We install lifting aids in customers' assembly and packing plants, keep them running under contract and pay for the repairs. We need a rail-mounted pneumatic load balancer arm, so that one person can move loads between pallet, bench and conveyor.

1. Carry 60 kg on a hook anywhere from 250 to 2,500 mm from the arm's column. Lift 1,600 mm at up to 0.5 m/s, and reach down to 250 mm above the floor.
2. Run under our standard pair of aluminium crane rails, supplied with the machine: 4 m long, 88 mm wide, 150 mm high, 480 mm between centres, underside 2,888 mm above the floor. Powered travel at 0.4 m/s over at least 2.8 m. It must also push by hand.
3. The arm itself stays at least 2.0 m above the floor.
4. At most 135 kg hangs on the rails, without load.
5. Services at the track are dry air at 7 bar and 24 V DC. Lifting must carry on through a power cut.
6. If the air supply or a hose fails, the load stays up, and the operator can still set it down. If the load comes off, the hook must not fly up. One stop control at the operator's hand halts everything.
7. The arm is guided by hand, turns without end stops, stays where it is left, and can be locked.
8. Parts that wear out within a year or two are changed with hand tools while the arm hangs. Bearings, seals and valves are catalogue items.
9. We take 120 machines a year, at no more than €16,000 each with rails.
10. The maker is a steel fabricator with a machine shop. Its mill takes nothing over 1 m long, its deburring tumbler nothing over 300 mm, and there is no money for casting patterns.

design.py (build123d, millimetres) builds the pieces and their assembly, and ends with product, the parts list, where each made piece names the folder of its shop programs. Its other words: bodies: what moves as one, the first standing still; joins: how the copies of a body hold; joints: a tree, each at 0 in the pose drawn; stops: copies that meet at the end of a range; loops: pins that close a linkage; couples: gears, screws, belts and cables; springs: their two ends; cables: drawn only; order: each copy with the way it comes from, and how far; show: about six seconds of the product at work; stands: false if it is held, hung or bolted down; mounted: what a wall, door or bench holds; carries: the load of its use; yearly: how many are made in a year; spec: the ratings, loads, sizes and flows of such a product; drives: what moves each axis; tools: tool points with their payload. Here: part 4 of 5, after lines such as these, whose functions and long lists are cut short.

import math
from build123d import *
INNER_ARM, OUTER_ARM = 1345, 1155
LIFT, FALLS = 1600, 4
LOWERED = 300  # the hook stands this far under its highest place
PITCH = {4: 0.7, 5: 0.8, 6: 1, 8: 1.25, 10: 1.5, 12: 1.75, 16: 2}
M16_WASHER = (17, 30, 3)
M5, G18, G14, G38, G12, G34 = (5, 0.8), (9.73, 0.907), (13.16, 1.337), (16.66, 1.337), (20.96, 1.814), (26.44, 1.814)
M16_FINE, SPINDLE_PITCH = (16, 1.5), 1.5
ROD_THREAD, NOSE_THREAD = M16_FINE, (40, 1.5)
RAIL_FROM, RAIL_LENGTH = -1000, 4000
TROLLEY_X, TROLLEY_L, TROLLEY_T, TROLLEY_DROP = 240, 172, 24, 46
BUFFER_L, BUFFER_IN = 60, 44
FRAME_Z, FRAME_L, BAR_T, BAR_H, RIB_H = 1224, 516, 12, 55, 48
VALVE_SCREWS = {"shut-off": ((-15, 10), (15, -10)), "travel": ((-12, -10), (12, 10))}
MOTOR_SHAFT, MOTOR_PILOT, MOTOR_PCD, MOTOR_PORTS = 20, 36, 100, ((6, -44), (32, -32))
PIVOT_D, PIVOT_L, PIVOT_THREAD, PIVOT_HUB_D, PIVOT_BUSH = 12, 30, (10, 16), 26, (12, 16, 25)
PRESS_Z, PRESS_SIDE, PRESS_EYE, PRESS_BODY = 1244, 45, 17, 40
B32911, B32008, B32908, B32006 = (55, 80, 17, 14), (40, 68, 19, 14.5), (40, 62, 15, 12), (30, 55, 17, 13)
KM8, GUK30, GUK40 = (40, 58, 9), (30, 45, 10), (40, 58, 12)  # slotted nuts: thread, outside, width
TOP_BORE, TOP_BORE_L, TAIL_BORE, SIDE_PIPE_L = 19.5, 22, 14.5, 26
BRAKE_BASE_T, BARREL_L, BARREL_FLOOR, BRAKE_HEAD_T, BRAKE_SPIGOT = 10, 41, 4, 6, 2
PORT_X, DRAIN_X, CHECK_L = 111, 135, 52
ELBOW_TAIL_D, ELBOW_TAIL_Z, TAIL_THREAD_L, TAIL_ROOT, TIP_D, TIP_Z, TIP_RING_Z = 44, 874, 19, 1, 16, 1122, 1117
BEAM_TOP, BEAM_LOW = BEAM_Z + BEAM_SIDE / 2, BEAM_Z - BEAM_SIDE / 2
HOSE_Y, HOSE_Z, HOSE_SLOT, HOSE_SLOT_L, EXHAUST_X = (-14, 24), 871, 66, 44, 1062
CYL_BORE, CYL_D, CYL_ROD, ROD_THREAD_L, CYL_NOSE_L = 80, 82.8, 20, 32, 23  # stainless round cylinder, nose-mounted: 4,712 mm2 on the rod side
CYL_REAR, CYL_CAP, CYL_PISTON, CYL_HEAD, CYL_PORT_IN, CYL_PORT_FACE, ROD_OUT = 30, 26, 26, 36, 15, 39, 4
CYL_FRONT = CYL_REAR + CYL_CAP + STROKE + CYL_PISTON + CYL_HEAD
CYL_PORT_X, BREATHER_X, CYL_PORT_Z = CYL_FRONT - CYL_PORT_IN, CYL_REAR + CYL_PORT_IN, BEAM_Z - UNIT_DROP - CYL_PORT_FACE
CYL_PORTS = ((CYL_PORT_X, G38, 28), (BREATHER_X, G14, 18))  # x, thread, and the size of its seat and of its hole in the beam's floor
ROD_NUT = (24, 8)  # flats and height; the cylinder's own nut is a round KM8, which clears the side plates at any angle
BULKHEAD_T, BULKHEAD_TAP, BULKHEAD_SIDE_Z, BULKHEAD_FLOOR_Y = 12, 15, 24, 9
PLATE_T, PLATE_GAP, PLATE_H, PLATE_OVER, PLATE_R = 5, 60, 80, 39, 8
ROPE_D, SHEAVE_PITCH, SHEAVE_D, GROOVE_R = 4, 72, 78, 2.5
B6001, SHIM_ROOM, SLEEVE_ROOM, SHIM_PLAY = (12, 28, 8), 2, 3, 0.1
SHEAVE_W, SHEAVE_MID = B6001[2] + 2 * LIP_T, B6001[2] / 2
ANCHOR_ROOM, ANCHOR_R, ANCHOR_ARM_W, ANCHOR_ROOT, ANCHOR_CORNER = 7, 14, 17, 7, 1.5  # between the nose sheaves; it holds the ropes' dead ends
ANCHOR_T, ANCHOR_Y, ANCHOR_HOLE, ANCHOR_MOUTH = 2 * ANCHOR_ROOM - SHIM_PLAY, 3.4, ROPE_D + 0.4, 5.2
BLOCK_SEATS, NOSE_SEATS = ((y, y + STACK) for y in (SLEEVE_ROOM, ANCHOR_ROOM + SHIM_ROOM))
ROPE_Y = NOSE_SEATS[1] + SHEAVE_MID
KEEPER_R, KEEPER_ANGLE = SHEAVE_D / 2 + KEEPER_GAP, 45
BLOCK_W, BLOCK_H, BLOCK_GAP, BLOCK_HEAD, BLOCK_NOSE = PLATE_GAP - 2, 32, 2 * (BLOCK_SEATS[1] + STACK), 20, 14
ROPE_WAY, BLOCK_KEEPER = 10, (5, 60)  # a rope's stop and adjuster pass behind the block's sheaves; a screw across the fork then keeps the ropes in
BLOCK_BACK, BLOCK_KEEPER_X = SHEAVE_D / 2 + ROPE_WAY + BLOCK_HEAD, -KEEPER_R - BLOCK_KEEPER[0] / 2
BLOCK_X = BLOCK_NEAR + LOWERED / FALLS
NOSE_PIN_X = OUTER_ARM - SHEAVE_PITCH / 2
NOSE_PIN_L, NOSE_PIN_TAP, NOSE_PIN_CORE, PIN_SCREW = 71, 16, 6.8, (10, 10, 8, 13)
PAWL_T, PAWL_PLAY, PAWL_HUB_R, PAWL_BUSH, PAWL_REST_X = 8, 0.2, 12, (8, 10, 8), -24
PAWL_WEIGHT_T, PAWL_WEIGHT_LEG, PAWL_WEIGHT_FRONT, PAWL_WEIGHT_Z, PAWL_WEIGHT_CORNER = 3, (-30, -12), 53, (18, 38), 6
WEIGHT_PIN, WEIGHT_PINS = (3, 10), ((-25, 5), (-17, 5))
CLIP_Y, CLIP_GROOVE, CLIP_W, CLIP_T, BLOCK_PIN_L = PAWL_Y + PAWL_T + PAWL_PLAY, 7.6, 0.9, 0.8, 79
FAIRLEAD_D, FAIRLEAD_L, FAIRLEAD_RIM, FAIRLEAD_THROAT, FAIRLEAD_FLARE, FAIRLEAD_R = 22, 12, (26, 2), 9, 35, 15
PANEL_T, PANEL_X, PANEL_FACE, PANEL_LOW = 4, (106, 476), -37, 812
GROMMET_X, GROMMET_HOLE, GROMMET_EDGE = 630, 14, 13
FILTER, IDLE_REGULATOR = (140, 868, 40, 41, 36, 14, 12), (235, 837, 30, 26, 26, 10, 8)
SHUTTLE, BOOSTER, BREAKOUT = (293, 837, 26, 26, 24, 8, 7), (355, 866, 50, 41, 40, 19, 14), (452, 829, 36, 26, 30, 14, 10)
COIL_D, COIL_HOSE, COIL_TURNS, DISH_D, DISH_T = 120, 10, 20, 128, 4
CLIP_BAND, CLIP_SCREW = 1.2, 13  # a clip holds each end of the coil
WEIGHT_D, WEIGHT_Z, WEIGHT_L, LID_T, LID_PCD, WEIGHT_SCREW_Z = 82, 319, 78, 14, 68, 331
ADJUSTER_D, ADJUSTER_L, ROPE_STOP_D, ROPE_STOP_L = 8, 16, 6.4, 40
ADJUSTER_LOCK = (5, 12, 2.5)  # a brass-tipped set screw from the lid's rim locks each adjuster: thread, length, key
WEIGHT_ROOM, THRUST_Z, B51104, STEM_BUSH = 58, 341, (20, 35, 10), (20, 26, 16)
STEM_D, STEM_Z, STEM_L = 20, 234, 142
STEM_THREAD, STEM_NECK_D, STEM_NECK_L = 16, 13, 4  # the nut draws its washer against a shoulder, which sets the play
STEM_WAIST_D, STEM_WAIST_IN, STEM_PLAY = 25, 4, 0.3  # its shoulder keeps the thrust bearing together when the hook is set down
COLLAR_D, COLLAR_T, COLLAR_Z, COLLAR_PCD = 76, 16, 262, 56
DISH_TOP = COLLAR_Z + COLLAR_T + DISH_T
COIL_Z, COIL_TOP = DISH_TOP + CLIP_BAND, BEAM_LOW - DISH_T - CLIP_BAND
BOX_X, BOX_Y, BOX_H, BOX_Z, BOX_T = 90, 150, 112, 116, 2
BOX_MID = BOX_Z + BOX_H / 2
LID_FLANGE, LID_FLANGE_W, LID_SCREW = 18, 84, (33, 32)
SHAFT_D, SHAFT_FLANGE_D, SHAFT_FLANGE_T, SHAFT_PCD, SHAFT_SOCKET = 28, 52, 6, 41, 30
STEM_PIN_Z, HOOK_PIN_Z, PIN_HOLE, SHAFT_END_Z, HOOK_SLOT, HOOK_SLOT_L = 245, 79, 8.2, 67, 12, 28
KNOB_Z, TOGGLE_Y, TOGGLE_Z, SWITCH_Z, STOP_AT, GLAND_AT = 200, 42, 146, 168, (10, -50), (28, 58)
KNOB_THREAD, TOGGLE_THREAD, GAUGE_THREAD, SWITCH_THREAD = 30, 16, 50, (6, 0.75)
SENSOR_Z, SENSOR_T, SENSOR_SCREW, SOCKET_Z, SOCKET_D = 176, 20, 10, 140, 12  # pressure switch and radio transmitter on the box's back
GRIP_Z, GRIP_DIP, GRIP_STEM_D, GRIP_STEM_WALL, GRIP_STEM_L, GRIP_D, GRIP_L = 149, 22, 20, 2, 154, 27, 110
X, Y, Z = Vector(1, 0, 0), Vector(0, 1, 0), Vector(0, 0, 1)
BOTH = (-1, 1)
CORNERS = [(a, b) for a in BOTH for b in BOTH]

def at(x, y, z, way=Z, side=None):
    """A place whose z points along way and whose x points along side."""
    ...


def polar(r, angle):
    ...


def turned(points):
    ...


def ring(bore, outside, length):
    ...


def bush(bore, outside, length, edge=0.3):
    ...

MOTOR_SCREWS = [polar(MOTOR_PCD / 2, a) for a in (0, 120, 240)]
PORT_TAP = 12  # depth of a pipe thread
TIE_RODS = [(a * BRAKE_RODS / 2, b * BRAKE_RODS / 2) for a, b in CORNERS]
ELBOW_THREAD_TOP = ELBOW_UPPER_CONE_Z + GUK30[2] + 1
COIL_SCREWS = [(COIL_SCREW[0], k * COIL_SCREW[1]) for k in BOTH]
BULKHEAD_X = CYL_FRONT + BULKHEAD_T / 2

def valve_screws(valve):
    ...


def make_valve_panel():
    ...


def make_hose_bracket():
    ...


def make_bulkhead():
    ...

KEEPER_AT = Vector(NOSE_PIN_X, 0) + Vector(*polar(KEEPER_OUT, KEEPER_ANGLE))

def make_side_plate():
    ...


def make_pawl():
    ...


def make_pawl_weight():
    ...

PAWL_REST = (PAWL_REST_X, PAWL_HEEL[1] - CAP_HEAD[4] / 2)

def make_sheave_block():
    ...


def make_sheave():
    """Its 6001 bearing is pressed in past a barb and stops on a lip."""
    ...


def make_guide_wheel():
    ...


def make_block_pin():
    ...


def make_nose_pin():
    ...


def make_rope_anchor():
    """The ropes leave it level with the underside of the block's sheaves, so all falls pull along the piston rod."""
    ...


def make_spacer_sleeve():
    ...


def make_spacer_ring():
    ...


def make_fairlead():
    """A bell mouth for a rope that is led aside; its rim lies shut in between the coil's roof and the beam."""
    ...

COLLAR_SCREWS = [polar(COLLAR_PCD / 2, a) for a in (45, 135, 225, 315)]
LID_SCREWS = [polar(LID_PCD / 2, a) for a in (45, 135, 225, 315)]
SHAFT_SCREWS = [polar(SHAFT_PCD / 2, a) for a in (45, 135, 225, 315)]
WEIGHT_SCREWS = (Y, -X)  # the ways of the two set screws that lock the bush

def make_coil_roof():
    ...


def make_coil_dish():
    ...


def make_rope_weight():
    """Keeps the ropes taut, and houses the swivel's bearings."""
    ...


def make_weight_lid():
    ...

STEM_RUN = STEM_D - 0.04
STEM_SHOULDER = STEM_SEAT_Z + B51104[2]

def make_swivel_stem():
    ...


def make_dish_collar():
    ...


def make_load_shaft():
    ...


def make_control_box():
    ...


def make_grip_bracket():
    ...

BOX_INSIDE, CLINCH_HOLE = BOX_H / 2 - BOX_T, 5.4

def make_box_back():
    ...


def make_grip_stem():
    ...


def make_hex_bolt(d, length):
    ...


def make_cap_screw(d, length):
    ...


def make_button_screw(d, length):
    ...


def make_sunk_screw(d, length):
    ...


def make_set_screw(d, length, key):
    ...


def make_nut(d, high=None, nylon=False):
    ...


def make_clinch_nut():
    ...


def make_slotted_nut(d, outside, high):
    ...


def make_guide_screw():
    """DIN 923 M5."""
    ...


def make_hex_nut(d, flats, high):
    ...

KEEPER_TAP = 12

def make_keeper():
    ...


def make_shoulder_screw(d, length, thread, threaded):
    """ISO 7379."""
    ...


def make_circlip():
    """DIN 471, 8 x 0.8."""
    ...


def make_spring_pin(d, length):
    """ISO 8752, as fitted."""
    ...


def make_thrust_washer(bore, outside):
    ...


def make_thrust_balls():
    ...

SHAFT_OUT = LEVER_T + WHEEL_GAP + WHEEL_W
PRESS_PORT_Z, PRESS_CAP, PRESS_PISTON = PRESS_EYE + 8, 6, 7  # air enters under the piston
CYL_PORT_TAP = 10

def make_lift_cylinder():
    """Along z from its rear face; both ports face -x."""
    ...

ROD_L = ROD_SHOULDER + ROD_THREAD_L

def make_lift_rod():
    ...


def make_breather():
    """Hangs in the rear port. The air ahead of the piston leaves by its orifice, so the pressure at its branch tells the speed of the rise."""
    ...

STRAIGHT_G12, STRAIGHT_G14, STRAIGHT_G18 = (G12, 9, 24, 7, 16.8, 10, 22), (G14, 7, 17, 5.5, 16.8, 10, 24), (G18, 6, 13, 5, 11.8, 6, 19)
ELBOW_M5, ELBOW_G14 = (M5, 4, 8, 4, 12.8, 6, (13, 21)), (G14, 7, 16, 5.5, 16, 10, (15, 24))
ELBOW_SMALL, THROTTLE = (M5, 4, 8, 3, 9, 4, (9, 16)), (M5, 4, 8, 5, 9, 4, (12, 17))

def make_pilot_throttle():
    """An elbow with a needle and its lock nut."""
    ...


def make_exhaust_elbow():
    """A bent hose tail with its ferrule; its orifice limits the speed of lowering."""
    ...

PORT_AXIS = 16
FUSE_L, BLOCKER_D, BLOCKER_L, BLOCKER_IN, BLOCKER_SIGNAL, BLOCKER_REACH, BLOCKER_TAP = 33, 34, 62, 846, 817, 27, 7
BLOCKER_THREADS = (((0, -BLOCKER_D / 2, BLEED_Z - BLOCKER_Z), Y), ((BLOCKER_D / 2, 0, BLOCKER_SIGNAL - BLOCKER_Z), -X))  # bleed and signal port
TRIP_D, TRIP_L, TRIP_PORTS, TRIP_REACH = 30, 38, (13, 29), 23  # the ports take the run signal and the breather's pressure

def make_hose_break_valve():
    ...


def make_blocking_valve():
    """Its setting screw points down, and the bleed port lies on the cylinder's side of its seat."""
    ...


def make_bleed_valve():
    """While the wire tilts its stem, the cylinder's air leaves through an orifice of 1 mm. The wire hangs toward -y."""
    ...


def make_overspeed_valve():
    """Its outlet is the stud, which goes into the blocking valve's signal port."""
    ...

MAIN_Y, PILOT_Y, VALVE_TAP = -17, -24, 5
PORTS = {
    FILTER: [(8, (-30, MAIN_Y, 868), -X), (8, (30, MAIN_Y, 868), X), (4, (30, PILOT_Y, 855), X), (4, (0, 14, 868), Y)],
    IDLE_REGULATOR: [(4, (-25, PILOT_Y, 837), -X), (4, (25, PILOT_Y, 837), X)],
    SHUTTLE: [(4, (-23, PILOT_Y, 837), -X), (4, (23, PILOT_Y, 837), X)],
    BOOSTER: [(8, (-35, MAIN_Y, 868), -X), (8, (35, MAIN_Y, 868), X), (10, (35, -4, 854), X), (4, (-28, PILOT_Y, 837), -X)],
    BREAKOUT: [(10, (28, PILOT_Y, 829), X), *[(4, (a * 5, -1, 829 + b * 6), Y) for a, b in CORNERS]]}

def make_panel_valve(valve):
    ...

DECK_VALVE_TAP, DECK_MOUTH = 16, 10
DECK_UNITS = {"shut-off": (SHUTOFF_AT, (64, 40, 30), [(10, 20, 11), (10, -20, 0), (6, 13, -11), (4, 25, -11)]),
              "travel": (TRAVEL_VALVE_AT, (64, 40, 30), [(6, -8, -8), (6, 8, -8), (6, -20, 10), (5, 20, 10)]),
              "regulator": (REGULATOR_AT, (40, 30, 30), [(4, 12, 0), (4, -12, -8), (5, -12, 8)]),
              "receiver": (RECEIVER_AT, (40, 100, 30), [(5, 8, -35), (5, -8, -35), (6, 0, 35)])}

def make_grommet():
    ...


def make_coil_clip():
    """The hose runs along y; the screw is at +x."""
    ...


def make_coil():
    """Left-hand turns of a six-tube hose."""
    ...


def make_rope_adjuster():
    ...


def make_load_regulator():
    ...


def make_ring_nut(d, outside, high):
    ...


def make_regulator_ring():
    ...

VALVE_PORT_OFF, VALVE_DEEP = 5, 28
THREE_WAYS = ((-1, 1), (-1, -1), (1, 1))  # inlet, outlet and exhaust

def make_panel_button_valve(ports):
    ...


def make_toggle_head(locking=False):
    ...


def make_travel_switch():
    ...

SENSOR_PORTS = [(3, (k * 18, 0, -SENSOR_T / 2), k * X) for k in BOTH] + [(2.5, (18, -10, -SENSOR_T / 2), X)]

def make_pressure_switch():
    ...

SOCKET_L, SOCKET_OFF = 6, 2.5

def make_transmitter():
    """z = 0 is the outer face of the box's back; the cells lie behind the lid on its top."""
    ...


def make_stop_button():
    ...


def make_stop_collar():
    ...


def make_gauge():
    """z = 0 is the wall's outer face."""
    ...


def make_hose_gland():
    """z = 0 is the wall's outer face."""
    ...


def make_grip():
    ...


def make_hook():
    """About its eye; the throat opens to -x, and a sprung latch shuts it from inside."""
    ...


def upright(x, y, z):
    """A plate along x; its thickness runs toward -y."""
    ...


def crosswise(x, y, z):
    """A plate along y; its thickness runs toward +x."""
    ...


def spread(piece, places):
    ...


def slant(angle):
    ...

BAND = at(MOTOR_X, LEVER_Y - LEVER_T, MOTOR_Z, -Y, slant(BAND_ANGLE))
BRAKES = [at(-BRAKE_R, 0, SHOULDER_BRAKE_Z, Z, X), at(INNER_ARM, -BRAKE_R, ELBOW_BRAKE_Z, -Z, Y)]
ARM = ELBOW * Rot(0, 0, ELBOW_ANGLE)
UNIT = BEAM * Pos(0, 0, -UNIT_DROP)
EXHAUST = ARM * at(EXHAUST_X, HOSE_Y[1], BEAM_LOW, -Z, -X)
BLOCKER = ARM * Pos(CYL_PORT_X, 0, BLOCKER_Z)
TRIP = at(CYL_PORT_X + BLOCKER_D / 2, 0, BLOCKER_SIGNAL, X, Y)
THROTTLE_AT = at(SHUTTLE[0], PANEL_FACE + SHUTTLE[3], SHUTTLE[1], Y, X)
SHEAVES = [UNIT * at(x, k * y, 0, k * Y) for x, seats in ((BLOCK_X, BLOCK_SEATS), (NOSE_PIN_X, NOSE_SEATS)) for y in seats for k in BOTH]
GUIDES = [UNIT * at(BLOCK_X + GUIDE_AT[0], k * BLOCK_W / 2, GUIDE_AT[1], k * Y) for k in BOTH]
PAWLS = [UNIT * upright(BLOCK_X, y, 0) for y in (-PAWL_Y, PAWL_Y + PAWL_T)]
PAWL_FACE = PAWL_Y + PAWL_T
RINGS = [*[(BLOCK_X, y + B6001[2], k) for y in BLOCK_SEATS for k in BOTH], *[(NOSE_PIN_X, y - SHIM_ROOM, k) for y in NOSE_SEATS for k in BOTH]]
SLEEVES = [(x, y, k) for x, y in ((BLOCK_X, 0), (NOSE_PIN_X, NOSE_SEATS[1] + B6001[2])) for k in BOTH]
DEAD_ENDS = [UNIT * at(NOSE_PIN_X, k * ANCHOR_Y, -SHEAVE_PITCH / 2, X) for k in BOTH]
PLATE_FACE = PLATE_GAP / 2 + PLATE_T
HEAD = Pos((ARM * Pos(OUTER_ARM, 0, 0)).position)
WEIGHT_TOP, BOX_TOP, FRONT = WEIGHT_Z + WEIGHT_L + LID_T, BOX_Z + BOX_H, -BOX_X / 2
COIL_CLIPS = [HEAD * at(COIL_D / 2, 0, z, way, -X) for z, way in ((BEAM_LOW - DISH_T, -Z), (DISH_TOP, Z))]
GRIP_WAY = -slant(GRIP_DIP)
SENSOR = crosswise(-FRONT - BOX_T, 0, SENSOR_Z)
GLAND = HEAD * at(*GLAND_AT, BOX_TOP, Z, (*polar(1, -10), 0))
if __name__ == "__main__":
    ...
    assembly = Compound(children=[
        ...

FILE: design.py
        ARM * upright(0, PANEL_FACE, PANEL_LOW) * make_valve_panel(),  # Valve panel-1
        ARM * crosswise(GROMMET_X, 0, HOSE_Z) * make_hose_bracket(),  # Hose bracket-1
        *spread(make_grommet(), [ARM * crosswise(GROMMET_X, y, HOSE_Z) for y in HOSE_Y]),  # Grommet
        ARM * Pos(FILTER[0], PANEL_FACE, FILTER[1]) * make_panel_valve(FILTER),  # Filter-1
        ARM * Pos(IDLE_REGULATOR[0], PANEL_FACE, IDLE_REGULATOR[1]) * make_panel_valve(IDLE_REGULATOR),  # Idle regulator-1
        ARM * Pos(SHUTTLE[0], PANEL_FACE, SHUTTLE[1]) * make_panel_valve(SHUTTLE),  # Shuttle valve-1
        ARM * Pos(BOOSTER[0], PANEL_FACE, BOOSTER[1]) * make_panel_valve(BOOSTER),  # Balance regulator-1
        ARM * Pos(BREAKOUT[0], PANEL_FACE, BREAKOUT[1]) * make_panel_valve(BREAKOUT),  # Hose connector-1
        *spread(make_cap_screw(4, 45), [ARM * at(x, PANEL_FACE + v[3], z, Y) for v in (FILTER, BOOSTER) for x, z in valve_screws(v)]),  # Long valve screw
        *spread(make_cap_screw(4, 30), [ARM * at(x, PANEL_FACE + v[3], z, Y) for v in (IDLE_REGULATOR, SHUTTLE, BREAKOUT) for x, z in valve_screws(v)]),  # Short valve screw
        ARM * THROTTLE_AT * make_pilot_throttle(),  # Pilot throttle-1
        EXHAUST * make_exhaust_elbow(),  # Exhaust fitting-1

        UNIT * at(CYL_REAR, 0, 0, X, Z) * make_lift_cylinder(),  # Lift cylinder-1
        UNIT * at(CYL_REAR + CYL_CAP + LOWERED / FALLS, 0, 0, X) * make_lift_rod(),  # Lift rod-1
        ARM * Pos(BREATHER_X, 0, CYL_PORT_Z) * make_breather(),  # Breather-1
        ARM * Pos(CYL_PORT_X, 0, CYL_PORT_Z) * make_hose_break_valve(),  # Hose-break valve-1
        BLOCKER * make_blocking_valve(),  # Blocking valve-1
        BLOCKER * at(*BLOCKER_THREADS[0][0], -Y, X) * make_bleed_valve(),  # Bleed valve-1
        ARM * TRIP * make_overspeed_valve(),  # Overspeed valve-1
        UNIT * crosswise(CYL_FRONT, 0, 0) * make_bulkhead(),  # Bulkhead-1
        UNIT * at(CYL_FRONT + BULKHEAD_T, 0, 0, X, Z) * make_slotted_nut(*KM8),  # Cylinder nut-1
        *spread(make_button_screw(6, 16), [ARM * at(BULKHEAD_X, k * BULKHEAD_FLOOR_Y, BEAM_LOW, -Z) for k in BOTH]),  # Bulkhead screw
        *spread(make_side_plate(), [UNIT * upright(0, y, 0) for y in (-PLATE_GAP / 2, PLATE_FACE)]),  # Side plate
        *spread(make_button_screw(6, 16), [UNIT * at(BULKHEAD_X, a * PLATE_FACE, b * BULKHEAD_SIDE_Z, a * Y) for a, b in CORNERS]),  # Plate screw
        UNIT * at(KEEPER_AT.X, -PLATE_GAP / 2, KEEPER_AT.Y, Y, slant(KEEPER_ANGLE)) * make_keeper(),  # Rope keeper-1
        *spread(make_button_screw(5, 12), [UNIT * at(KEEPER_AT.X, k * PLATE_FACE, KEEPER_AT.Y, k * Y) for k in BOTH]),  # Keeper screw
        UNIT * at(BLOCK_X - BLOCK_BACK, 0, 0, -X) * make_hex_nut(ROD_THREAD[0], *ROD_NUT),  # Rod nut-1
        UNIT * Pos(BLOCK_X, 0, 0) * make_sheave_block(),  # Sheave block-1
        UNIT * at(BLOCK_X, 0, 0, Y) * make_block_pin(),  # Block pin-1
        *spread(make_sheave(), SHEAVES),  # Sheave
        *spread(turned(bush(17.7, *B6001[1:])), SHEAVES),  # Bearing outer ring
        *spread(ring(B6001[0], 17.1, B6001[2]), SHEAVES),  # Bearing inner ring
        *spread(make_spacer_ring(), [UNIT * at(x, k * (y + SHIM_PLAY / 2), 0, k * Y) for x, y, k in RINGS]),  # Spacer ring
        *spread(make_spacer_sleeve(), [UNIT * at(x, k * (y + SHIM_PLAY / 2), 0, k * Y) for x, y, k in SLEEVES]),  # Spacer sleeve
        *spread(make_guide_wheel(), [place * Pos(0, 0, 0.1) for place in GUIDES]),  # Guide wheel
        *spread(make_guide_screw(), GUIDES),  # Guide screw
        UNIT * upright(BLOCK_X + BLOCK_KEEPER_X, -BLOCK_W / 2, 0) * make_cap_screw(*BLOCK_KEEPER),  # Block keeper-1
        *spread(make_pawl(), PAWLS),  # Pawl
        *spread(turned(bush(*PAWL_BUSH)), PAWLS),  # Pawl bush
        *spread(make_pawl_weight(), [UNIT * upright(BLOCK_X, y, 0) for y in (-PAWL_FACE, PAWL_FACE + PAWL_WEIGHT_T)]),  # Pawl weight
        *spread(make_spring_pin(*WEIGHT_PIN), [UNIT * at(BLOCK_X + x, k * (PAWL_FACE + PAWL_WEIGHT_T), z, k * Y) for k in BOTH for x, z in WEIGHT_PINS]),  # Weight pin
        *spread(make_cap_screw(4, 6), [UNIT * at(BLOCK_X + PAWL_REST[0], k * BLOCK_W / 2, PAWL_REST[1], k * Y) for k in BOTH]),  # Pawl rest
        *spread(make_circlip(), [UNIT * at(BLOCK_X, k * (CLIP_Y + 0.05), 0, k * Y, -Z) for k in BOTH]),  # Circlip
        UNIT * at(NOSE_PIN_X, -NOSE_PIN_L / 2, 0, Y) * make_nose_pin(),  # Nose pin-1
        *spread(make_shoulder_screw(*PIN_SCREW), [UNIT * at(NOSE_PIN_X, k * NOSE_PIN_L / 2, 0, k * Y) for k in BOTH]),  # Pin screw
        UNIT * upright(NOSE_PIN_X, ANCHOR_T / 2, 0) * make_rope_anchor(),  # Rope anchor-1
        *spread(ring(ROPE_D, ROPE_STOP_D, ROPE_STOP_L), DEAD_ENDS),  # Anchor stop
        *spread(make_fairlead(), [ARM * Pos(OUTER_ARM, k * ROPE_Y, BEAM_LOW - FAIRLEAD_L) for k in BOTH]),  # Fairlead
        ARM * Pos(OUTER_ARM, 0, BEAM_LOW - DISH_T) * make_coil_roof(),  # Coil roof-1
        *spread(make_button_screw(5, 8), [ARM * at(OUTER_ARM + x, y, BEAM_LOW - DISH_T, -Z) for x, y in COIL_SCREWS]),  # Roof screw
        HEAD * Pos(0, 0, COIL_Z) * make_coil(),  # Coiled hose-1
        *spread(make_coil_clip(), COIL_CLIPS),  # Coil clip
        *spread(make_button_screw(4, 6), [clip * Pos(CLIP_SCREW, 0, 2 * CLIP_BAND) for clip in COIL_CLIPS]),  # Clip screw

        HEAD * Pos(0, 0, WEIGHT_Z) * make_rope_weight(),  # Rope weight-1
        HEAD * Pos(0, 0, WEIGHT_TOP - LID_T) * make_weight_lid(),  # Weight lid-1
        *spread(make_sunk_screw(5, 25), [HEAD * Pos(*p, WEIGHT_TOP) for p in LID_SCREWS]),  # Lid screw
        *spread(make_rope_adjuster(), [HEAD * Pos(k * ROPE_Y, 0, WEIGHT_TOP) for k in BOTH]),  # Rope adjuster
        *spread(ring(ROPE_D, ROPE_STOP_D, ROPE_STOP_L), [HEAD * at(k * ROPE_Y, 0, WEIGHT_TOP - ADJUSTER_L, -Z) for k in BOTH]),  # Rope stop
        *spread(make_set_screw(*ADJUSTER_LOCK), [HEAD * at(k * (ROPE_Y + ADJUSTER_D / 2 + ADJUSTER_LOCK[1]), 0, WEIGHT_TOP - LID_T / 2, k * X) for k in BOTH]),  # Adjuster screw
        HEAD * Pos(0, 0, WEIGHT_Z + STEM_WAIST_IN + STEM_PLAY) * turned(bush(*STEM_BUSH, 0.6)),  # Stem bush-1
        *spread(make_set_screw(6, 25, 3), [HEAD * at(*(Z * WEIGHT_SCREW_Z + way * (STEM_BUSH[1] / 2 + 25)), way) for way in WEIGHT_SCREWS]),  # Bush screw
        HEAD * Pos(0, 0, THRUST_Z) * make_thrust_washer(B51104[0] + 1, B51104[1]),  # Thrust seat-1
        HEAD * Pos(0, 0, THRUST_Z + B51104[2] / 2) * make_thrust_balls(),  # Thrust balls-1
        HEAD * at(0, 0, THRUST_Z + B51104[2], -Z) * make_thrust_washer(B51104[0], B51104[1] - 0.2),  # Thrust washer-1
        HEAD * Pos(0, 0, STEM_Z + STEM_SHOULDER) * ring(*M16_WASHER),  # Stem washer-1
        HEAD * Pos(0, 0, STEM_Z + STEM_SHOULDER + M16_WASHER[2]) * make_nut(STEM_THREAD, nylon=True),  # Stem nut-1
        HEAD * Pos(0, 0, STEM_Z) * make_swivel_stem(),  # Swivel stem-1
        HEAD * Pos(0, 0, COLLAR_Z) * make_dish_collar(),  # Dish collar-1
        HEAD * at(STEM_RUN / 2 + 25, 0, COLLAR_Z + COLLAR_T / 2, X) * make_set_screw(6, 25, 3),  # Collar screw-1
        HEAD * Pos(0, 0, DISH_TOP - DISH_T) * make_coil_dish(),  # Coil dish-1
        *spread(make_cap_screw(5, 25), [HEAD * Pos(*p, DISH_TOP) for p in COLLAR_SCREWS]),  # Dish screw
        *spread(make_nut(5), [HEAD * at(*p, COLLAR_Z, -Z) for p in COLLAR_SCREWS]),  # Dish nut
        HEAD * Pos(0, 0, SHAFT_END_Z) * make_load_shaft(),  # Load shaft-1
        *spread(make_hex_bolt(8, 40), [HEAD * at(0, SHAFT_D / 2, z, Y) for z in (STEM_PIN_Z, HOOK_PIN_Z)]),  # Cross bolt
        *spread(make_nut(8, nylon=True), [HEAD * at(0, -SHAFT_D / 2, z, -Y) for z in (STEM_PIN_Z, HOOK_PIN_Z)]),  # Cross nut
        HEAD * Pos(0, 0, HOOK_PIN_Z) * make_hook(),  # Hook-1
        HEAD * crosswise(FRONT, 0, BOX_MID) * make_control_box(),  # Control box-1
        HEAD * at(-FRONT, 0, BOX_MID, -X, -Y) * make_box_back(),  # Box back-1
        *spread(make_button_screw(4, 6), [HEAD * at(LID_SCREW[0], b * LID_SCREW[1], BOX_MID + a * BOX_H / 2, a * Z) for a, b in CORNERS]),  # Box screw
        *spread(make_clinch_nut(), [HEAD * at(LID_SCREW[0], b * LID_SCREW[1], BOX_MID + a * (BOX_INSIDE - BOX_T), -a * Z) for a, b in CORNERS]),  # Back nut
        HEAD * at(0, 0, BOX_Z + BOX_T, Z, Y) * make_grip_bracket(),  # Grip bracket-1
        *spread(make_cap_screw(4, 12), [HEAD * at(*p, BOX_Z - SHAFT_FLANGE_T, -Z) for p in SHAFT_SCREWS]),  # Shaft screw
        HEAD * at(FRONT + BOX_T, 0, GRIP_Z, slant(90 + GRIP_DIP), GRIP_WAY) * make_grip_stem(),  # Grip stem-1
        HEAD * at(*(Vector(FRONT + BOX_T, 0, GRIP_Z) + GRIP_WAY * (GRIP_STEM_L + 3 - GRIP_L)), GRIP_WAY) * make_grip(),  # Grip-1
        HEAD * at(FRONT + BOX_T, 0, KNOB_Z, -X, -Y) * make_load_regulator(),  # Load regulator-1
        HEAD * at(FRONT, 0, KNOB_Z, -X, -Y) * make_regulator_ring(),  # Regulator ring-1
        *spread(make_panel_button_valve(THREE_WAYS), [HEAD * at(FRONT + BOX_T, k * TOGGLE_Y, TOGGLE_Z, -X, side) for k, side in zip(BOTH, (Z, -Y))]),  # Hand valve
        HEAD * Pos(*STOP_AT, BOX_TOP - BOX_T) * make_panel_button_valve(CORNERS),  # Stop valve-1
        HEAD * at(FRONT, -TOGGLE_Y, TOGGLE_Z, -X, -Y) * make_toggle_head(locking=True),  # Load toggle-1
        HEAD * at(FRONT, TOGGLE_Y, TOGGLE_Z, -X, Z) * make_toggle_head(),  # Brake toggle-1
        HEAD * Pos(*STOP_AT, BOX_TOP) * make_stop_collar(),  # Stop collar-1
        HEAD * Pos(*STOP_AT, BOX_TOP + 7) * make_stop_button(),  # Stop button-1
        HEAD * at(0, BOX_Y / 2, BOX_MID, Y, -X) * make_gauge(),  # Gauge-1
        HEAD * at(0, BOX_Y / 2 - BOX_T, BOX_MID, -Y) * make_ring_nut(GAUGE_THREAD, 57, 4),  # Gauge ring-1
        HEAD * at(FRONT + BOX_T, 0, SWITCH_Z, -X, -Y) * make_travel_switch(),  # Travel switch-1
        HEAD * at(FRONT, 0, SWITCH_Z, -X, -Y) * make_hex_nut(SWITCH_THREAD[0], 8, 2),  # Switch nut-1
        HEAD * SENSOR * make_pressure_switch(),  # Pressure switch-1
        HEAD * crosswise(-FRONT, 0, BOX_MID) * make_transmitter(),  # Radio transmitter-1
        *spread(make_cap_screw(4, 30), [HEAD * SENSOR * at(0, k * SENSOR_SCREW, -SENSOR_T, -Z) for k in BOTH]),  # Transmitter screw
        GLAND * make_hose_gland(),  # Hose gland-1
        HEAD * at(*GLAND_AT, BOX_TOP - BOX_T, -Z) * make_ring_nut(TOGGLE_THREAD, 21, 4),  # Gland ring-1
    ])


# ================================================================ product
YELLOW, BLUE, ZINC = "#f7d40a paint", "#0a9fd8 paint", "zinc steel"
S355, DC01, CRMO, ALU = "structural steel S355", "steel DC01", "alloy steel 42CrMo4", "aluminium 6061-T6"
FREE_CUTTING, STAINLESS, ACETAL, WEAR_STEEL = "free-cutting steel 11SMnPb30", "stainless steel 304", "acetal (POM)", "wear steel 450 HB"
MADE = [
    (S355, YELLOW, ["Deck", "Side bar", "End bar", "Long rib", "Cross rib", "Press post", "Pivot post", "Shoulder brake disc", "Elbow brake disc", "Shoulder hub",
                    "Inner tube", "Tube end", "Gusset", "Fork lug", "Hose sleeve", "Eye saddle", "Eye strap", "Shoulder bracket", "Elbow bracket", "Elbow hub", "Elbow boss", "Beam", "Beam end", "Valve panel"]),
    (CRMO, YELLOW, ["Shoulder spindle", "Elbow spindle"]),
    (DC01, YELLOW, ["Union fork", "Nose cap", "Cover", "Cover back", "Cover front", "Hose bracket"]),
    (ALU, YELLOW, ["Elbow cap"]),
    (DC01, BLUE, ["Control box", "Box back"]),
    ("mild steel S235", BLUE, ["Grip stem"]),
    (S355, BLUE, ["Grip bracket"]),
    ("mild steel S235", ZINC, ["Hanger cheek"]),
    (S355, ZINC, ["Drive lever", "Pivot hub", "Bulkhead", "Pawl weight", "Rope weight", "Weight lid", "Load shaft"]),
    (FREE_CUTTING, ZINC, ["Hanger spacer", "Spacer ring", "Spacer sleeve"]),
    (CRMO, "blackened steel", ["Block pin", "Nose pin", "Seal ring"]),
    (WEAR_STEEL, "blackened steel", ["Side plate", "Pawl"]),
    (CRMO, ZINC, ["Swivel stem"]),
    (STAINLESS, "stainless steel", ["Motor band", "Signal lance", "Coil roof", "Coil dish"]),
    ("spring steel", "bright steel", ["Brake spring"]),
    (ALU, "aluminium", ["Union body", "Brake base", "Brake barrel", "Brake head", "Brake piston", "Sheave block", "Dish collar"]),
    (ACETAL, "white plastic", ["Sheave", "Guide wheel"]),
    (ACETAL, "black plastic", ["Fairlead"]),
    (S355, ZINC, ["Rope anchor"])]
STANDARD = {
    "ISO4017 M16x60": ["Flange bolt"], "ISO4017 M12x110": ["Buffer bolt"], "ISO4017 M12x55": ["Hanger bolt"], "ISO4017 M8x40": ["Cross bolt"],
    "ROD M10x120": ["Clamp stud"], "ISO4762 M8x30": ["Trolley screw"], "ISO4762 M8x25": ["Deck screw"], "ISO4762 M6x12": ["Wheel screw"],
    "ISO4762 M6x10": ["Fork screw"], "ISO4762 M5x60": ["Block keeper"], "ISO4762 M5x25": ["Dish screw"], "ISO4762 M5x16": ["Band screw"], "ISO4762 M5x10": ["Foot screw"],
    "ISO4762 M4x45": ["Long valve screw"], "ISO4762 M4x30": ["Short valve screw", "Transmitter screw"], "ISO4762 M4x12": ["Shaft screw"], "ISO4762 M4x6": ["Pawl rest"],
    "ISO7380 M6x16": ["Bulkhead screw", "Plate screw"], "ISO7380 M5x12": ["Keeper screw"], "ISO7380 M5x8": ["Roof screw"], "ISO7380 M5x6": ["Cover screw"], "CLINCH M4": ["Back nut"],
    "ISO7380 M4x16": ["Cap screw"], "ISO7380 M4x6": ["Nose screw", "Box screw", "Clip screw"],
    "ISO10642 M6x16": ["Motor screw", "Disc screw"], "ISO10642 M5x25": ["Lid screw"], "ISO4026 M6x25": ["Collar screw", "Bush screw"], "ISO4762 M6x70": ["Tie rod"],
    "ISO4032 M16": ["Flange nut"], "ISO4032 M5": ["Band nut", "Dish nut"],
    "ISO7040 M12": ["Buffer nut", "Hanger nut"], "ISO7040 M10": ["Clamp nut"], "ISO7040 M8": ["Trolley nut", "Cross nut"], "ISO7040 M6": ["Clevis nut"],
    "ISO7040 M16": ["Stem nut"], "ISO7089 M16": ["Levelling washer", "Union washer", "Stem washer"], "BEARING 6001": ["Bearing outer ring", "Bearing inner ring"],
    "ORING 62x3": ["Piston ring"], "ORING 37x3": ["Land ring"], "ORING 22x2": ["Union ring"], "ORING 12x2": ["Tip ring"]}


def thread(male, size, start, way, length):
    d, pitch = size if isinstance(size, tuple) else (size, PITCH[size])
    return {"male": male, "d": d, "pitch": pitch, "from": list(start), "to": list(Vector(start) + way * length)}


def stud(size, length):
    return thread(True, size, (0, 0, 0), -Z, length)


def tapped(size, length, start=(0, 0, 0), way=Z):
    return thread(False, size, start, way, length)


def unit(name, material, finish, grams, *threads):
    return {"bought": name, "material": material, "finish": finish, "grams": grams, **({"threads": list(threads)} if threads else {})}


def fitting(name, size, grams):
    return unit(f"push-in {name}, {size[5]} mm tube, 10 bar", "brass", "nickel", grams, stud(*size[:2]))


def taper_bearing(place, number, size, cup, cone):
    name = f"taper roller bearing {number}, {size[0]} x {size[1]} x {size[2]}"
    return {f"{place} {ring}": unit(name, "bearing steel 100Cr6", "ground steel", grams) for ring, grams in (("cup", cup), ("cone", cone))}


CUT_THREADS = {"Brake head": [tapped(6, BRAKE_HEAD_T, (*p, 0)) for p in TIE_RODS], "Sheave block": [tapped(ROD_THREAD, BLOCK_HEAD, (-BLOCK_BACK, 0, 0), X)],
               "Elbow spindle": [thread(True, (GUK30[0], SPINDLE_PITCH), (0, 0, ELBOW_THREAD_TOP - ELBOW_TAIL_Z), -Z, GUK30[2] + 2),
                                 thread(True, (GUK40[0], SPINDLE_PITCH), (0, 0, 0), Z, TAIL_THREAD_L - 2)]}
TROLLEY, AIR_MOTOR = "four-wheel trolley for aluminium crane rail, 600 kg", "radial piston air motor with spur gear and offset output, 8.8 Nm at 110 rpm, 100 W, reversible"
PRESS_UNIT, LIFT_UNIT = "spring-return compact air cylinder 32 x 15 with rear eye and fork end", "low-friction stainless round air cylinder, 80 bore x 400, rod 20, nose mount, with bumpers"
THRUST, STOP_HEAD = "thrust ball bearing 51104, 20 x 35 x 10", "latching stop button head, 16 mm"
PANEL_THREAD = (TOGGLE_THREAD, 1)
ROPE_END = "swaged stop with hollow adjuster M8, on 4 mm wire rope"
UNITS = {
    "Rail": unit("aluminium crane rail 150 x 88, 4 m", "aluminium", "#e4e4e4 paint", 37600),
    "Buffer": unit("rail end buffer", "rubber", "black rubber", 280),
    "Trolley": unit(TROLLEY, "aluminium", "aluminium", 1150),
    "Trolley wheel": unit(TROLLEY, "PA6", "white plastic", 75),
    "Shut-off valve": unit("lockable 3/2 shut-off valve, 10 mm push-in", "aluminium", "aluminium", 190, *[tapped(8, DECK_VALVE_TAP, (*p, 0)) for p in VALVE_SCREWS["shut-off"]]),
    "Travel valve": unit("proportional 5/3 valve, closed centre, 24 V 0.8 A, 6 mm push-in", "aluminium", "aluminium", 220, *[tapped(8, DECK_VALVE_TAP, (*p, 0)) for p in VALVE_SCREWS["travel"]]),
    "Press regulator": unit("miniature electro-pneumatic regulator, 0 to 9 bar, 24 V 0.2 A, 4 mm push-in", "aluminium", "aluminium", 100),
    "Radio receiver": unit("safety radio receiver with two ramped outputs, 24 V 0.2 A", "PC", "grey plastic", 190),
    "Pivot bush": unit("sintered bronze bush 12 x 16 x 25", "sintered bronze", "bronze", 15),
    "Pivot screw": unit("hexagon-head shoulder bolt 12 x 30, M10", "steel", ZINC, 52, stud(*PIVOT_THREAD)),
    "Press pin": unit("shoulder screw 10 x 16, M8, ISO 7379", "steel", ZINC, 24, stud(8, 13)),
    "Clevis pin": unit("shoulder screw 8 x 16, M6, ISO 7379", "steel", ZINC, 14, stud(6, 11)),
    "Air motor": unit(AIR_MOTOR, "aluminium", "aluminium", 4300, *[tapped(6, 14, (-x, y, 0), -Z) for x, y in MOTOR_SCREWS], *[tapped(G18, 9, (-x, y, 0), -Z) for x, y in MOTOR_PORTS]),
    "Motor shaft": unit(AIR_MOTOR, "steel", "bright steel", 195, tapped(6, 13.7, (0, 0, SHAFT_OUT - 0.3), -Z)),

    "Motor fitting": fitting("fitting G1/8", STRAIGHT_G18, 10),
    "Wheel key": unit("parallel key DIN6885 A 6 x 6 x 22", "steel C45", "bright steel", 6),
    "Drive wheel": unit("cast polyurethane drive wheel 70 x 30, 93 Shore A, 190 kg, on a steel hub, bore 20 with keyway", "TPU", "#4a4038 plastic", 480),
    "Wheel washer": unit("large washer M6 x 25", "steel", ZINC, 5),
    "Press cylinder": unit(PRESS_UNIT, "aluminium", "aluminium", 210, tapped(M5, 5, (0, PRESS_SIDE / 2, PRESS_PORT_Z), -Y)),
    "Press rod": unit(PRESS_UNIT, "steel", ZINC, 95),
    "Press fitting": fitting("elbow M5", ELBOW_SMALL, 5),
    "Inlet fitting": fitting("fitting G1/2", STRAIGHT_G12, 50),
    "Side pipe": unit("extension nipple R1/4 x 26", "steel", YELLOW, 30, stud(G14, 9), tapped(G14, 11, (0, 0, SIDE_PIPE_L), -Z)),
    "Side coupling": unit("self-closing air coupling R1/4", "brass", "nickel", 40, stud(G14, 9)),
    **taper_bearing("Upper shoulder", 32911, B32911, 105, 175), **taper_bearing("Lower shoulder", 32008, B32008, 89, 181),
    **taper_bearing("Upper elbow", 32006, B32006, 57, 113), **taper_bearing("Lower elbow", 32908, B32908, 58, 102),
    "Shoulder seal": unit("rotary shaft seal 65 x 80 x 8", "rubber NBR", "black rubber", 22),
    "Elbow seal": unit("rotary shaft seal 48 x 62 x 8", "rubber NBR", "black rubber", 15),
    "Sealing disc": unit("steel sealing disc for bearing 32008", "steel", "blackened steel", 15),
    "Shoulder nut": unit("slotted nut KM8, M40x1.5", "steel", "bright steel", 85, tapped((KM8[0], SPINDLE_PITCH), KM8[2])),
    "Tab washer": unit("tab washer DIN5406 MB8", "steel", "bright steel", 14),
    "Elbow nut": unit("self-locking slotted nut GUK M30x1.5", "steel", ZINC, 58, tapped((GUK30[0], SPINDLE_PITCH), GUK30[2])),
    "Boss nut": unit("self-locking slotted nut GUK M40x1.5", "steel", ZINC, 110, tapped((GUK40[0], SPINDLE_PITCH), GUK40[2])),
    "Union plug": unit("screw plug DIN910 M16x1.5", "steel", ZINC, 38, stud(M16_FINE, 12)),
    "Union fitting": fitting("fitting G1/4", STRAIGHT_G14, 29),
    "Port elbow": unit("screw-in elbow R1/4, male both ends", "brass", "nickel", 40, stud(G14, 7), thread(True, G14, (17, 0, PORT_AXIS), X, 7)),
    "Check valve": unit("in-line check valve G1/4, 10 bar", "brass", "nickel", 65, tapped(G14, 10), tapped(G14, 10, (0, 0, CHECK_L), -Z)),
    "Check fitting": fitting("elbow G1/4", ELBOW_G14, 24),
    "Drain valve": unit("push-pin drain and vent valve R1/8", "brass", "brass", 7, stud(G18, 7)),
    "Lifting eye": unit("eye bolt DIN580 M10, 230 kg, steel C15E, zinc-plated", "forged steel C15E", ZINC, 93, stud(10, 17)),
    "Brake lining": unit("friction lining 32 x 6", "phenolic laminate", "#3a342e plastic", 9),
    "Brake fitting": fitting("elbow M5", ELBOW_M5, 9),
    "Siphon elbow": unit("two-way siphon elbow G3/4 for an 8 mm centre tube", "brass", "nickel", 190, thread(True, G34, (0, 0, 0), Z, PORT_TAP)),
    "Brake tee": unit("push-in run tee M5, 6 mm tube, 10 bar", "brass", "nickel", 14, stud(M5, 4)),
    "Filter": unit("air filter 40 micron with two branch ports", "aluminium", "aluminium", 190),
    "Idle regulator": unit("miniature pressure regulator, 0.2 to 2 bar", "aluminium", "aluminium", 70),
    "Shuttle valve": unit("shuttle valve, 4 mm push-in and M5", "aluminium", "aluminium", 40, tapped(M5, VALVE_TAP, (0, SHUTTLE[3], 0), -Y)),
    "Pilot throttle": unit("fine one-way flow control elbow M5, meter-in, with lock nut, 4 mm tube", "brass", "nickel", 9, stud(*THROTTLE[:2])),
    "Balance regulator": unit("air-piloted relieving precision regulator, 0.1 to 8 bar", "aluminium", "aluminium", 330),
    "Hose connector": unit("six-way multi-tube connector, three ways on a common inlet", "aluminium", "aluminium", 65),
    "Exhaust fitting": unit("bent hose tail R1/8 with ferrule and 2 mm orifice, 10 mm hose", "steel", ZINC, 34, stud(G18, 5)),
    "Lift cylinder": unit(LIFT_UNIT, "stainless steel", "stainless steel", 3000, *[tapped(size, CYL_PORT_TAP, (-CYL_PORT_FACE, 0, x - CYL_REAR), X) for x, size, _ in CYL_PORTS],
                          thread(True, NOSE_THREAD, (0, 0, CYL_FRONT - CYL_REAR), Z, CYL_NOSE_L)),
    "Lift rod": unit(LIFT_UNIT, "steel", "chrome", 1550, thread(True, ROD_THREAD, (0, 0, ROD_L), -Z, ROD_THREAD_L)),
    "Cylinder nut": unit("slotted nut KM8, M40x1.5", "steel", "bright steel", 85, tapped(NOSE_THREAD, KM8[2])),
    "Rod nut": unit("thin nut M16x1.5", "steel", ZINC, 18, tapped(ROD_THREAD, ROD_NUT[1])),
    "Breather": unit("throttle breather G1/4, 4.5 mm orifice, with a 4 mm push-in branch", "brass", "brass", 42, thread(True, G14, (0, 0, 0), Z, 8)),
    "Hose-break valve": unit("hose-break valve G3/8, shuts above 350 Nl/min at 6 bar, free in reverse", "aluminium", "aluminium", 35,
                             thread(True, G38, (0, 0, 0), Z, 8), tapped(G38, CYL_PORT_TAP, (0, 0, -FUSE_L))),
    "Blocking valve": unit("lock-up valve G3/8 with gauge port, closes under a set signal pressure of 1.4 to 7 bar", "aluminium", "aluminium", 190,
                           thread(True, G38, (0, 0, 0), Z, 8), *[tapped(G18, BLOCKER_TAP, *port) for port in BLOCKER_THREADS]),
    "Bleed valve": unit("bleed valve R1/8 with tilting stem, pull wire and knob, sprung shut, 1 mm orifice", "brass", "nickel", 40, stud(G18, 6)),
    "Overspeed valve": unit("latching 3/2 trip valve R1/8, normally open, diaphragm pilot of 10 to 50 mbar, reset by venting its inlet", "aluminium", "aluminium", 65, stud(G18, 6)),
    "Pawl bush": unit("wrapped PTFE-lined bush 8 x 10 x 8", "steel", "bronze", 1.7),
    "Weight pin": unit("slotted spring pin ISO 8752 3 x 10", "spring steel", "blackened steel", 0.3),
    "Rope keeper": unit("hexagon standoff M5 x 60, 8 across flats", "steel", ZINC, 22, tapped(5, KEEPER_TAP), tapped(5, KEEPER_TAP, (0, 0, PLATE_GAP), -Z)),
    "Guide screw": unit("slotted shoulder screw DIN923 M5 x 6", "steel", ZINC, 5, stud(5, 7)),
    "Pin screw": unit("shoulder screw 10 x 10, M8, ISO 7379", "steel", ZINC, 20, stud(*PIN_SCREW[2:])),
    "Circlip": {**unit("external circlip DIN471 8 x 0.8", "spring steel", "blackened steel", 0.2), "flexible": True},
    "Anchor stop": unit("swaged stop 6.4 x 40, on 4 mm wire rope", "stainless steel", "stainless steel", 6),
    "Rope adjuster": unit(ROPE_END, "stainless steel", "stainless steel", 5, stud(ADJUSTER_D, ADJUSTER_L)),
    "Adjuster screw": unit("set screw with brass tip M5 x 12", "steel", ZINC, 1.4, stud(*ADJUSTER_LOCK[:2])),
    "Rope stop": unit(ROPE_END, "stainless steel", "stainless steel", 6),
    "Coiled hose": {**unit("coiled six-tube air hose 10 mm, 20 turns", "TPU", "black rubber", 480), "tube": COIL_HOSE},
    "Coil clip": {**unit("nylon P-clip 10 mm, 10 wide, M4, black", "PA6", "black plastic", 0.9), "flexible": True},
    "Grommet": {**unit("rubber grommet for a 14 mm hole, 14 x 10, 1.5 mm panel", "rubber", "black rubber", 1.1), "flexible": True},
    "Stem bush": unit("sintered bronze bush 20 x 26 x 16", "sintered bronze", "bronze", 23),
    "Thrust seat": unit(THRUST, "bearing steel 100Cr6", "ground steel", 14),
    "Thrust balls": unit(THRUST, "bearing steel 100Cr6", "bright steel", 10),
    "Thrust washer": unit(THRUST, "bearing steel 100Cr6", "ground steel", 15),
    "Hook": unit("forged eye hook with sprung latch, 250 kg", "alloy steel 42CrMo4", "#c01418 paint", 145),
    "Grip": unit("rubber grip 27 x 110 for 20 mm tube", "rubber", "black rubber", 35),
    "Load regulator": unit("panel precision regulator with knob, 0.1 to 8 bar", "aluminium", "aluminium", 130, thread(True, (KNOB_THREAD, 1.5), (0, 0, 0), Z, 10)),
    "Regulator ring": unit("panel ring nut M30x1.5", "aluminium", "aluminium", 12, tapped((KNOB_THREAD, 1.5), 6)),
    "Hand valve": unit("3/2 panel valve, normally closed, 16 mm, 3 mm push-in", "aluminium", "aluminium", 33, thread(True, PANEL_THREAD, (0, 0, 0), Z, BOX_T + 4)),
    "Stop valve": unit("5/2 panel valve with common exhaust, 16 mm, 3 mm push-in", "aluminium", "aluminium", 35, thread(True, PANEL_THREAD, (0, 0, 0), Z, BOX_T + 4)),
    "Load toggle": unit("locking toggle head, pull to unlock, 16 mm", "zinc", "#c8c8c8 plastic", 34, tapped(PANEL_THREAD, 6)),
    "Brake toggle": unit("latching toggle head, 16 mm", "zinc", "#c8c8c8 plastic", 30, tapped(PANEL_THREAD, 6)),
    "Stop collar": unit(STOP_HEAD, "PA6", "black plastic", 5, tapped(PANEL_THREAD, 5)),
    "Stop button": unit(STOP_HEAD, "aluminium", "aluminium", 9),
    "Gauge": unit("flush panel pressure gauge 50, 0 to 10 bar", "stainless steel", "#e8e8e8 paint", 95, stud((GAUGE_THREAD, 1.5), 12)),
    "Gauge ring": unit("panel ring nut M50x1.5", "aluminium", "aluminium", 6, tapped((GAUGE_THREAD, 1.5), 4)),
    "Travel switch": unit("miniature toggle switch, sprung to off from both sides, 30 V 0.1 A", "brass", "nickel", 5, thread(True, SWITCH_THREAD, (0, 0, 0), Z, 7)),
    "Switch nut": unit("panel nut M6x0.75", "brass", "nickel", 0.5, tapped(SWITCH_THREAD, 2)),
    "Pressure switch": unit("in-line pressure switch, closed above 4 bar, 30 V 0.1 A, 3 mm push-in", "PA6", "black plastic", 25),
    "Radio transmitter": unit("safety radio transmitter with three contact inputs and its own cells, 3 V", "PC", "grey plastic", 150,
                              *[tapped(4, 10, (0, SENSOR_Z + k * SENSOR_SCREW - BOX_MID, 0)) for k in BOTH]),
    "Hose gland": unit("45 degree multi-tube bulkhead fitting M16x1", "PA6", "black plastic", 12, stud(PANEL_THREAD, 9)),
    "Gland ring": unit("panel ring nut M16x1", "brass", "nickel", 4, tapped(PANEL_THREAD, 4))}


def c(name, first=1, last=None):
    """Names of copies."""
    return [f"{name}-{n}" for n in range(first, (last or first) + 1)]


def ones(*names):
    return [f"{name}-1" for name in names]


def each(name, count):
    return c(name, 1, count)


def joined(how, copy, *others):
    return [[copy, other, how] for other in others]


def where(place, *point):
    return list((place * Pos(*point)).position)


def toward(place, way):
    return Vector(where(place, *way)) - place.position


def hinge(name, on, moves, point, axis, **more):
    return {"name": name, "type": "hinge", "on": on, "moves": moves, "at": list(point), "axis": list(axis), **more}


def slide(name, on, moves, point, axis, ends, **more):
    return {**hinge(name, on, moves, point, axis, range=ends, **more), "type": "slide"}


def put(copies, way=None, travel=0, **more):
    copies = [copies] if isinstance(copies, str) else copies
    return {"put": copies, **({"from": list(way), "travel": travel} if way is not None else {}), **more}


def group(name, *steps):
    return {"group": name, "steps": list(steps)}


def hose(d, *legs, finish="black rubber"):
    """Legs of (body, place, corners); the corners are rounded to four diameters where there is room."""
    marks = [(body, Vector(where(place, *p))) for body, place, corners in legs for p in corners]
    runs = [b[1] - a[1] for a, b in zip(marks, marks[1:])]
    through = [[marks[0][0], list(marks[0][1]), list(runs[0].normalized())]]
    for k, (body, p) in enumerate(marks[1:-1]):
        before, after = runs[k], runs[k + 1]
        room = min(before.length * (0.48 if k else 0.98), after.length * (0.48 if k < len(runs) - 2 else 0.98))
        back = min(4 * d * math.tan(math.radians(before.get_angle(after)) / 2) + d / 2, room)
        through += [[body, list(p + way.normalized() * side * back), list(way.normalized())] for way, side in ((before, -1), (after, 1))]
    return {"d": d, "finish": finish, "through": through + [[marks[-1][0], list(marks[-1][1]), list(runs[-1].normalized())]]}


def rope(k):
    """From the anchor twice round the block, then over the nose and down to the stop in the weight."""
    r, inner, outer = SHEAVE_PITCH / 2, *[[k * (y + SHEAVE_MID) for y in seats] for seats in zip(BLOCK_SEATS, NOSE_SEATS)]
    wraps = [("ram", BLOCK_X, inner[0], (270, 180, 90)), ("outer arm", NOSE_PIN_X, inner[1], (90, 0, -90)), ("ram", BLOCK_X, outer[0], (270, 180, 90)), ("outer arm", NOSE_PIN_X, outer[1], (90, 0))]
    start = [["outer arm", where(DEAD_ENDS[k > 0], 0, 0, z), list(toward(UNIT, -X))] for z in (ROPE_STOP_L, -ANCHOR_R)]
    turns = [[body, where(UNIT, *(Vector(x, y, 0) + slant(a) * r)), list(toward(UNIT, slant(a - 90)))] for body, x, y, angles in wraps for a in angles]
    drop = [[body, where(ARM, OUTER_ARM, outer[1], z), [0, 0, -1]] for body, z in (("outer arm", BEAM_LOW - DISH_T), ("weight", WEIGHT_TOP), ("weight", WEIGHT_TOP - ADJUSTER_L - ROPE_STOP_L))]
    return {"d": ROPE_D, "finish": "stainless steel", "through": [*start, *turns, *drop]}


def mouth(place, size, run=0):
    """A point in front of a push-in fitting's mouth."""
    return where(place, size[6][1] + run, 0, size[6][0]) if isinstance(size[6], tuple) else where(place, 0, 0, size[6] + run)


def panel_port(valve, n, run=0):
    tube, point, way = PORTS[valve][n]
    return Vector(point) + X * valve[0] + way * run


def trip_port(n, run=0):
    return Vector(where(TRIP, TRIP_REACH + run, 0, TRIP_PORTS[n]))


def deck_port(kind, n, run=0):
    middle, size, ports = DECK_UNITS[kind]
    return Vector(*middle, FRAME_Z + size[2] + DECK_MOUTH + run) + Vector(*ports[n][1:])


def over_deck(d, start, end, rise, finish="black rubber"):
    return hose(d, ("carriage", WORLD, [deck_port(*start), deck_port(*start, rise), deck_port(*end, rise), deck_port(*end)]), finish=finish)


def in_arm(d, *corners, finish="blue plastic"):
    return hose(d, ("outer arm", ARM, corners), finish=finish)


def in_box(*corners, d=3, finish="blue plastic"):
    return hose(d, ("head", HEAD, corners), finish=finish)


def from_gland(n, z):
    return [Vector(*GLAND_AT, h) + Vector(*polar(3.2, 60 * n)) for h in (BOX_TOP - 8, z)]


def toggle_port(k, a, b, x=FRONT + BOX_T + VALVE_DEEP):
    return x, k * TOGGLE_Y + a * VALVE_PORT_OFF, TOGGLE_Z + b * VALVE_PORT_OFF


def stop_port(a, b, z=BOX_TOP - BOX_T - VALVE_DEEP):
    return STOP_AT[0] + a * VALVE_PORT_OFF, STOP_AT[1] + b * VALVE_PORT_OFF, z


def sensor_port(n, run=0):
    lead, point, way = SENSOR_PORTS[n]
    return where(SENSOR, *(Vector(point) + way * run))


def to_transmitter(k):
    return [(x, k * SOCKET_OFF, SOCKET_Z) for x in (19, -FRONT - SOCKET_L)]


WORLD = Location()
ALONG, ACROSS = toward(ARM, X), toward(ARM, Y)
TRAVEL = [end + k * (BUFFER_IN + BUFFER_L / 2 + TROLLEY_X + TROLLEY_L / 2) for end, k in ((RAIL_FROM, 1), (RAIL_FROM + RAIL_LENGTH, -1))]
BRAKE_NAMES = ("shoulder", "elbow")
SIDES = ("right", "left")
SHEAVE_BODIES = {f"{side} {name}": on for name, on in (("inner block sheave", "ram"), ("outer block sheave", "ram"), ("return sheave", "outer arm"), ("tip sheave", "outer arm")) for side in SIDES}


def bearing(n):
    return [f"Bearing outer ring-{n}", f"Bearing inner ring-{n}"]


def wheel_group(n, place):
    return group(f"wheel {n}", put(c("Sheave", n)), put(bearing(n), toward(place, -Z), 10))


def trolley_group(n):
    return group(f"trolley {n}", put(c("Trolley", n) + c("Trolley wheel", 4 * n - 3, 4 * n)), *[put(cheek, -Z, 40) for cheek in c("Hanger cheek", 2 * n - 1, 2 * n)],
                 put(c("Trolley screw", 2 * n - 1, 2 * n), -Y, 32), put(c("Trolley nut", 2 * n - 1, 2 * n), Y, 14))


def brake_group(n):
    up = toward(BRAKES[n - 1], Z)
    return group(f"brake {n}", group(f"piston {n}", put(c("Brake piston", n)), put(c("Piston ring", n), in_place="opened"), put(c("Brake lining", n), up, 5)),
                 put(c("Brake base", n)), put(c("Brake barrel", n), up, 5), put(c("Brake spring", 3 * n - 2, 3 * n), up, 40), put(f"@piston {n}", up, 40),
                 put(c("Brake head", n), up, 20), put(c("Brake fitting", n), toward(BRAKES[n - 1], -X), 6))


def pawl_group(n):
    out = ACROSS * BOTH[n - 1]
    return group(f"pawl {n}", put(c("Pawl", n)), put(c("Pawl bush", n), out, 10), put(c("Pawl weight", n), out, 5), put(c("Weight pin", 2 * n - 1, 2 * n), out, 12))


def hanger_steps(n):
    a, b = CORNERS[n - 1]
    return [put(f"@trolley {n}", Z, 45), put(c("Hanger spacer", 2 * n - 1, 2 * n), a * X, 42), put(c("Hanger bolt", n), b * Y, 57), put(c("Hanger nut", n), -b * Y, 20)]


def sided(copies, travel):
    """The first half of the copies comes from the beam's right, the second from its left."""
    half = len(copies) // 2
    return [put(copies[:half], -ACROSS, travel), put(copies[half:], ACROSS, travel)]


ORDER = [
    group("frame", put("Deck-1"), put(each("Long rib", 2), Z, 5), put(each("Cross rib", 2), Z, 50), put(each("Side bar", 2), Z, 50), put(each("End bar", 2), Z, 62),
          put(ones("Press post", "Pivot post"), Z, 62)),
    group("lever", put("Drive lever-1"), put("Pivot hub-1", Y, 10)),
    group("shoulder spindle", put("Shoulder spindle-1"), put("Shoulder brake disc-1", -Z, 195), put(each("Disc screw", 6), -Z, 18), put("Seal ring-1", -Z, 186)),
    group("inner weldment", put("Inner tube-1"), put("Shoulder hub-1", -X, 30), put("Elbow hub-1", Z, 110), put("Tube end-1", X, 5), put("Gusset-1", Z, 32), put("Fork lug-1", -Z, 20),
          put("Shoulder bracket-1", -X, 20), put("Elbow bracket-1", -Y, 10), put(each("Hose sleeve", 4), Z, 5)),
    group("beam weldment", put("Beam-1"), put("Elbow boss-1", Z, 100), put("Elbow brake disc-1", Z, 16), put("Beam end-1", -ALONG, 70), put(ones("Valve panel", "Hose bracket"), -Z, 5)),
    group("cover", put("Cover-1"), put("Cover back-1", -ALONG, 5), put("Cover front-1", ALONG, 115)),
    group("box weldment", put("Control box-1"), put("Grip bracket-1", X, 92), put("Grip stem-1", GRIP_WAY, 14)),
    *[trolley_group(n) for n in range(1, 5)],
    group("drive", put("@lever"), put("Pivot bush-1", Y, 30), put(ones("Air motor", "Motor shaft"), -Y, 42), put(each("Motor screw", 3), Y, 18), put(each("Motor fitting", 2), Y, 14),
          put("Wheel key-1", Z, 6), put("Drive wheel-1", Y, 32), put("Wheel washer-1", Y, 3), put("Wheel screw-1", Y, 14), put("Motor band-1", -Y, 148),
          put(each("Band screw", 2), toward(BAND, Y), 18), put(each("Band nut", 2), toward(BAND, -Y), 10)),
    group("press", put(ones("Press cylinder", "Press rod")), put("Press fitting-1", Y, 6)),
    group("carriage", put("@frame"), put(ones("Shut-off valve", "Travel valve", "Press regulator", "Radio receiver"), Z, 60), put(each("Deck screw", 4), -Z, 27),
          put(each("Foot screw", 4), Z, 12), *[step for n in range(1, 5) for step in hanger_steps(n)],
          put("@drive", -Y, 52), put("Pivot screw-1", -Y, 48), put("@press", -X, 55), put("Press pin-1", -Y, 32), put("Clevis pin-1", -Y, 30), put("Clevis nut-1", Y, 12)),
    *[wheel_group(n + 1, place) for n, place in enumerate(SHEAVES)],
    group("stack", put("Spacer sleeve-1"), put("Spacer sleeve-2", ACROSS, 5),
          *[step for pair in (["@wheel 1", "@wheel 2"], c("Spacer ring", 1, 2), ["@wheel 3", "@wheel 4"], c("Spacer ring", 3, 4)) for step in sided(pair, 5)]),
    group("block", put("Sheave block-1"), put("@stack", ALONG, 60), put("Block pin-1", ACROSS, 75), *sided(each("Pawl rest", 2), 8),
          *sided(each("Guide wheel", 2), 5), *sided(each("Guide screw", 2), 15)),
    pawl_group(1), pawl_group(2),
    # Both ropes are drawn through the anchor before their stops are swaged on, and are changed with it as a pair.
    group("nose sheaves", put("Nose pin-1"), put("Rope anchor-1", ACROSS, 45), put(each("Anchor stop", 2), ALONG, 10),
          *[step for pair in (c("Spacer ring", 5, 6), ["@wheel 5", "@wheel 6"], c("Spacer ring", 7, 8), ["@wheel 7", "@wheel 8"], c("Spacer sleeve", 3, 4)) for step in sided(pair, 40)]),
    group("lifting unit", put(ones("Lift cylinder", "Lift rod")), put("Bulkhead-1", ALONG, 140), put("Cylinder nut-1", ALONG, 130), put("Rod nut-1", ALONG, 34),
          put("@block", ALONG, 26), put("Side plate-1", -ACROSS, 12), put(c("Plate screw", 1, 2), -ACROSS, 18), put("@nose sheaves", ACROSS, 10),
          put("Side plate-2", ACROSS, 12), put(c("Plate screw", 3, 4), ACROSS, 18),
          # Each rope is now threaded, live end first, through the way behind the block's sheaves and round the nose sheaves. Both keepers go in after it, the nose's into the anchor's fork.
          put("Block keeper-1", -ACROSS, 68), put("Rope keeper-1", toward(UNIT, slant(KEEPER_ANGLE)), 20), *sided(each("Keeper screw", 2), 14),
          *sided(["@pawl 1", "@pawl 2"], 14), put(each("Circlip", 2), in_place="opened")),
    group("roof", put("Coil roof-1"), put(each("Fairlead", 2), Z, 14)),
    # The seal is slipped on first. A sleeve on the cone's rib then presses it to its shoulder, with the bare spindle standing on the anvil.
    group("elbow spindle", put("Elbow spindle-1"), put("Elbow seal-1", Z, 110), put("Lower elbow cone-1", Z, 102)),
    group("outer arm", put("@beam weldment"), put("@elbow spindle", Z, 128), put("Boss nut-1", -Z, 16),
          put("@lifting unit", ALONG, 1160), *sided(each("Pin screw", 2), 25), put(each("Bulkhead screw", 2), -Z, 18), put(ones("Breather", "Hose-break valve"), -Z, 16),
          put("Blocking valve-1", -Z, 10), put("Bleed valve-1", -ACROSS, 8), put("Overspeed valve-1", ALONG, 8), put("Signal lance-1", -Z, 252), put("Siphon elbow-1", -Z, 42),
          put(each("Grommet", 2), ALONG, 8), put(ones("Filter", "Idle regulator", "Shuttle valve", "Balance regulator", "Hose connector"), ACROSS, 90),
          put(each("Long valve screw", 4) + each("Short valve screw", 6), ACROSS, 48), put("Pilot throttle-1", ACROSS, 6), put("Exhaust fitting-1", -Z, 8),
          put("Nose cap-1", ALONG, 25), *sided(each("Nose screw", 4), 8), put("@roof", -Z, 5), put(each("Roof screw", 2), -Z, 10), put("@cover", -Z, 140), *sided(each("Cover screw", 6), 8), put("Tip ring-1", in_place="opened")),
    brake_group(1), brake_group(2),
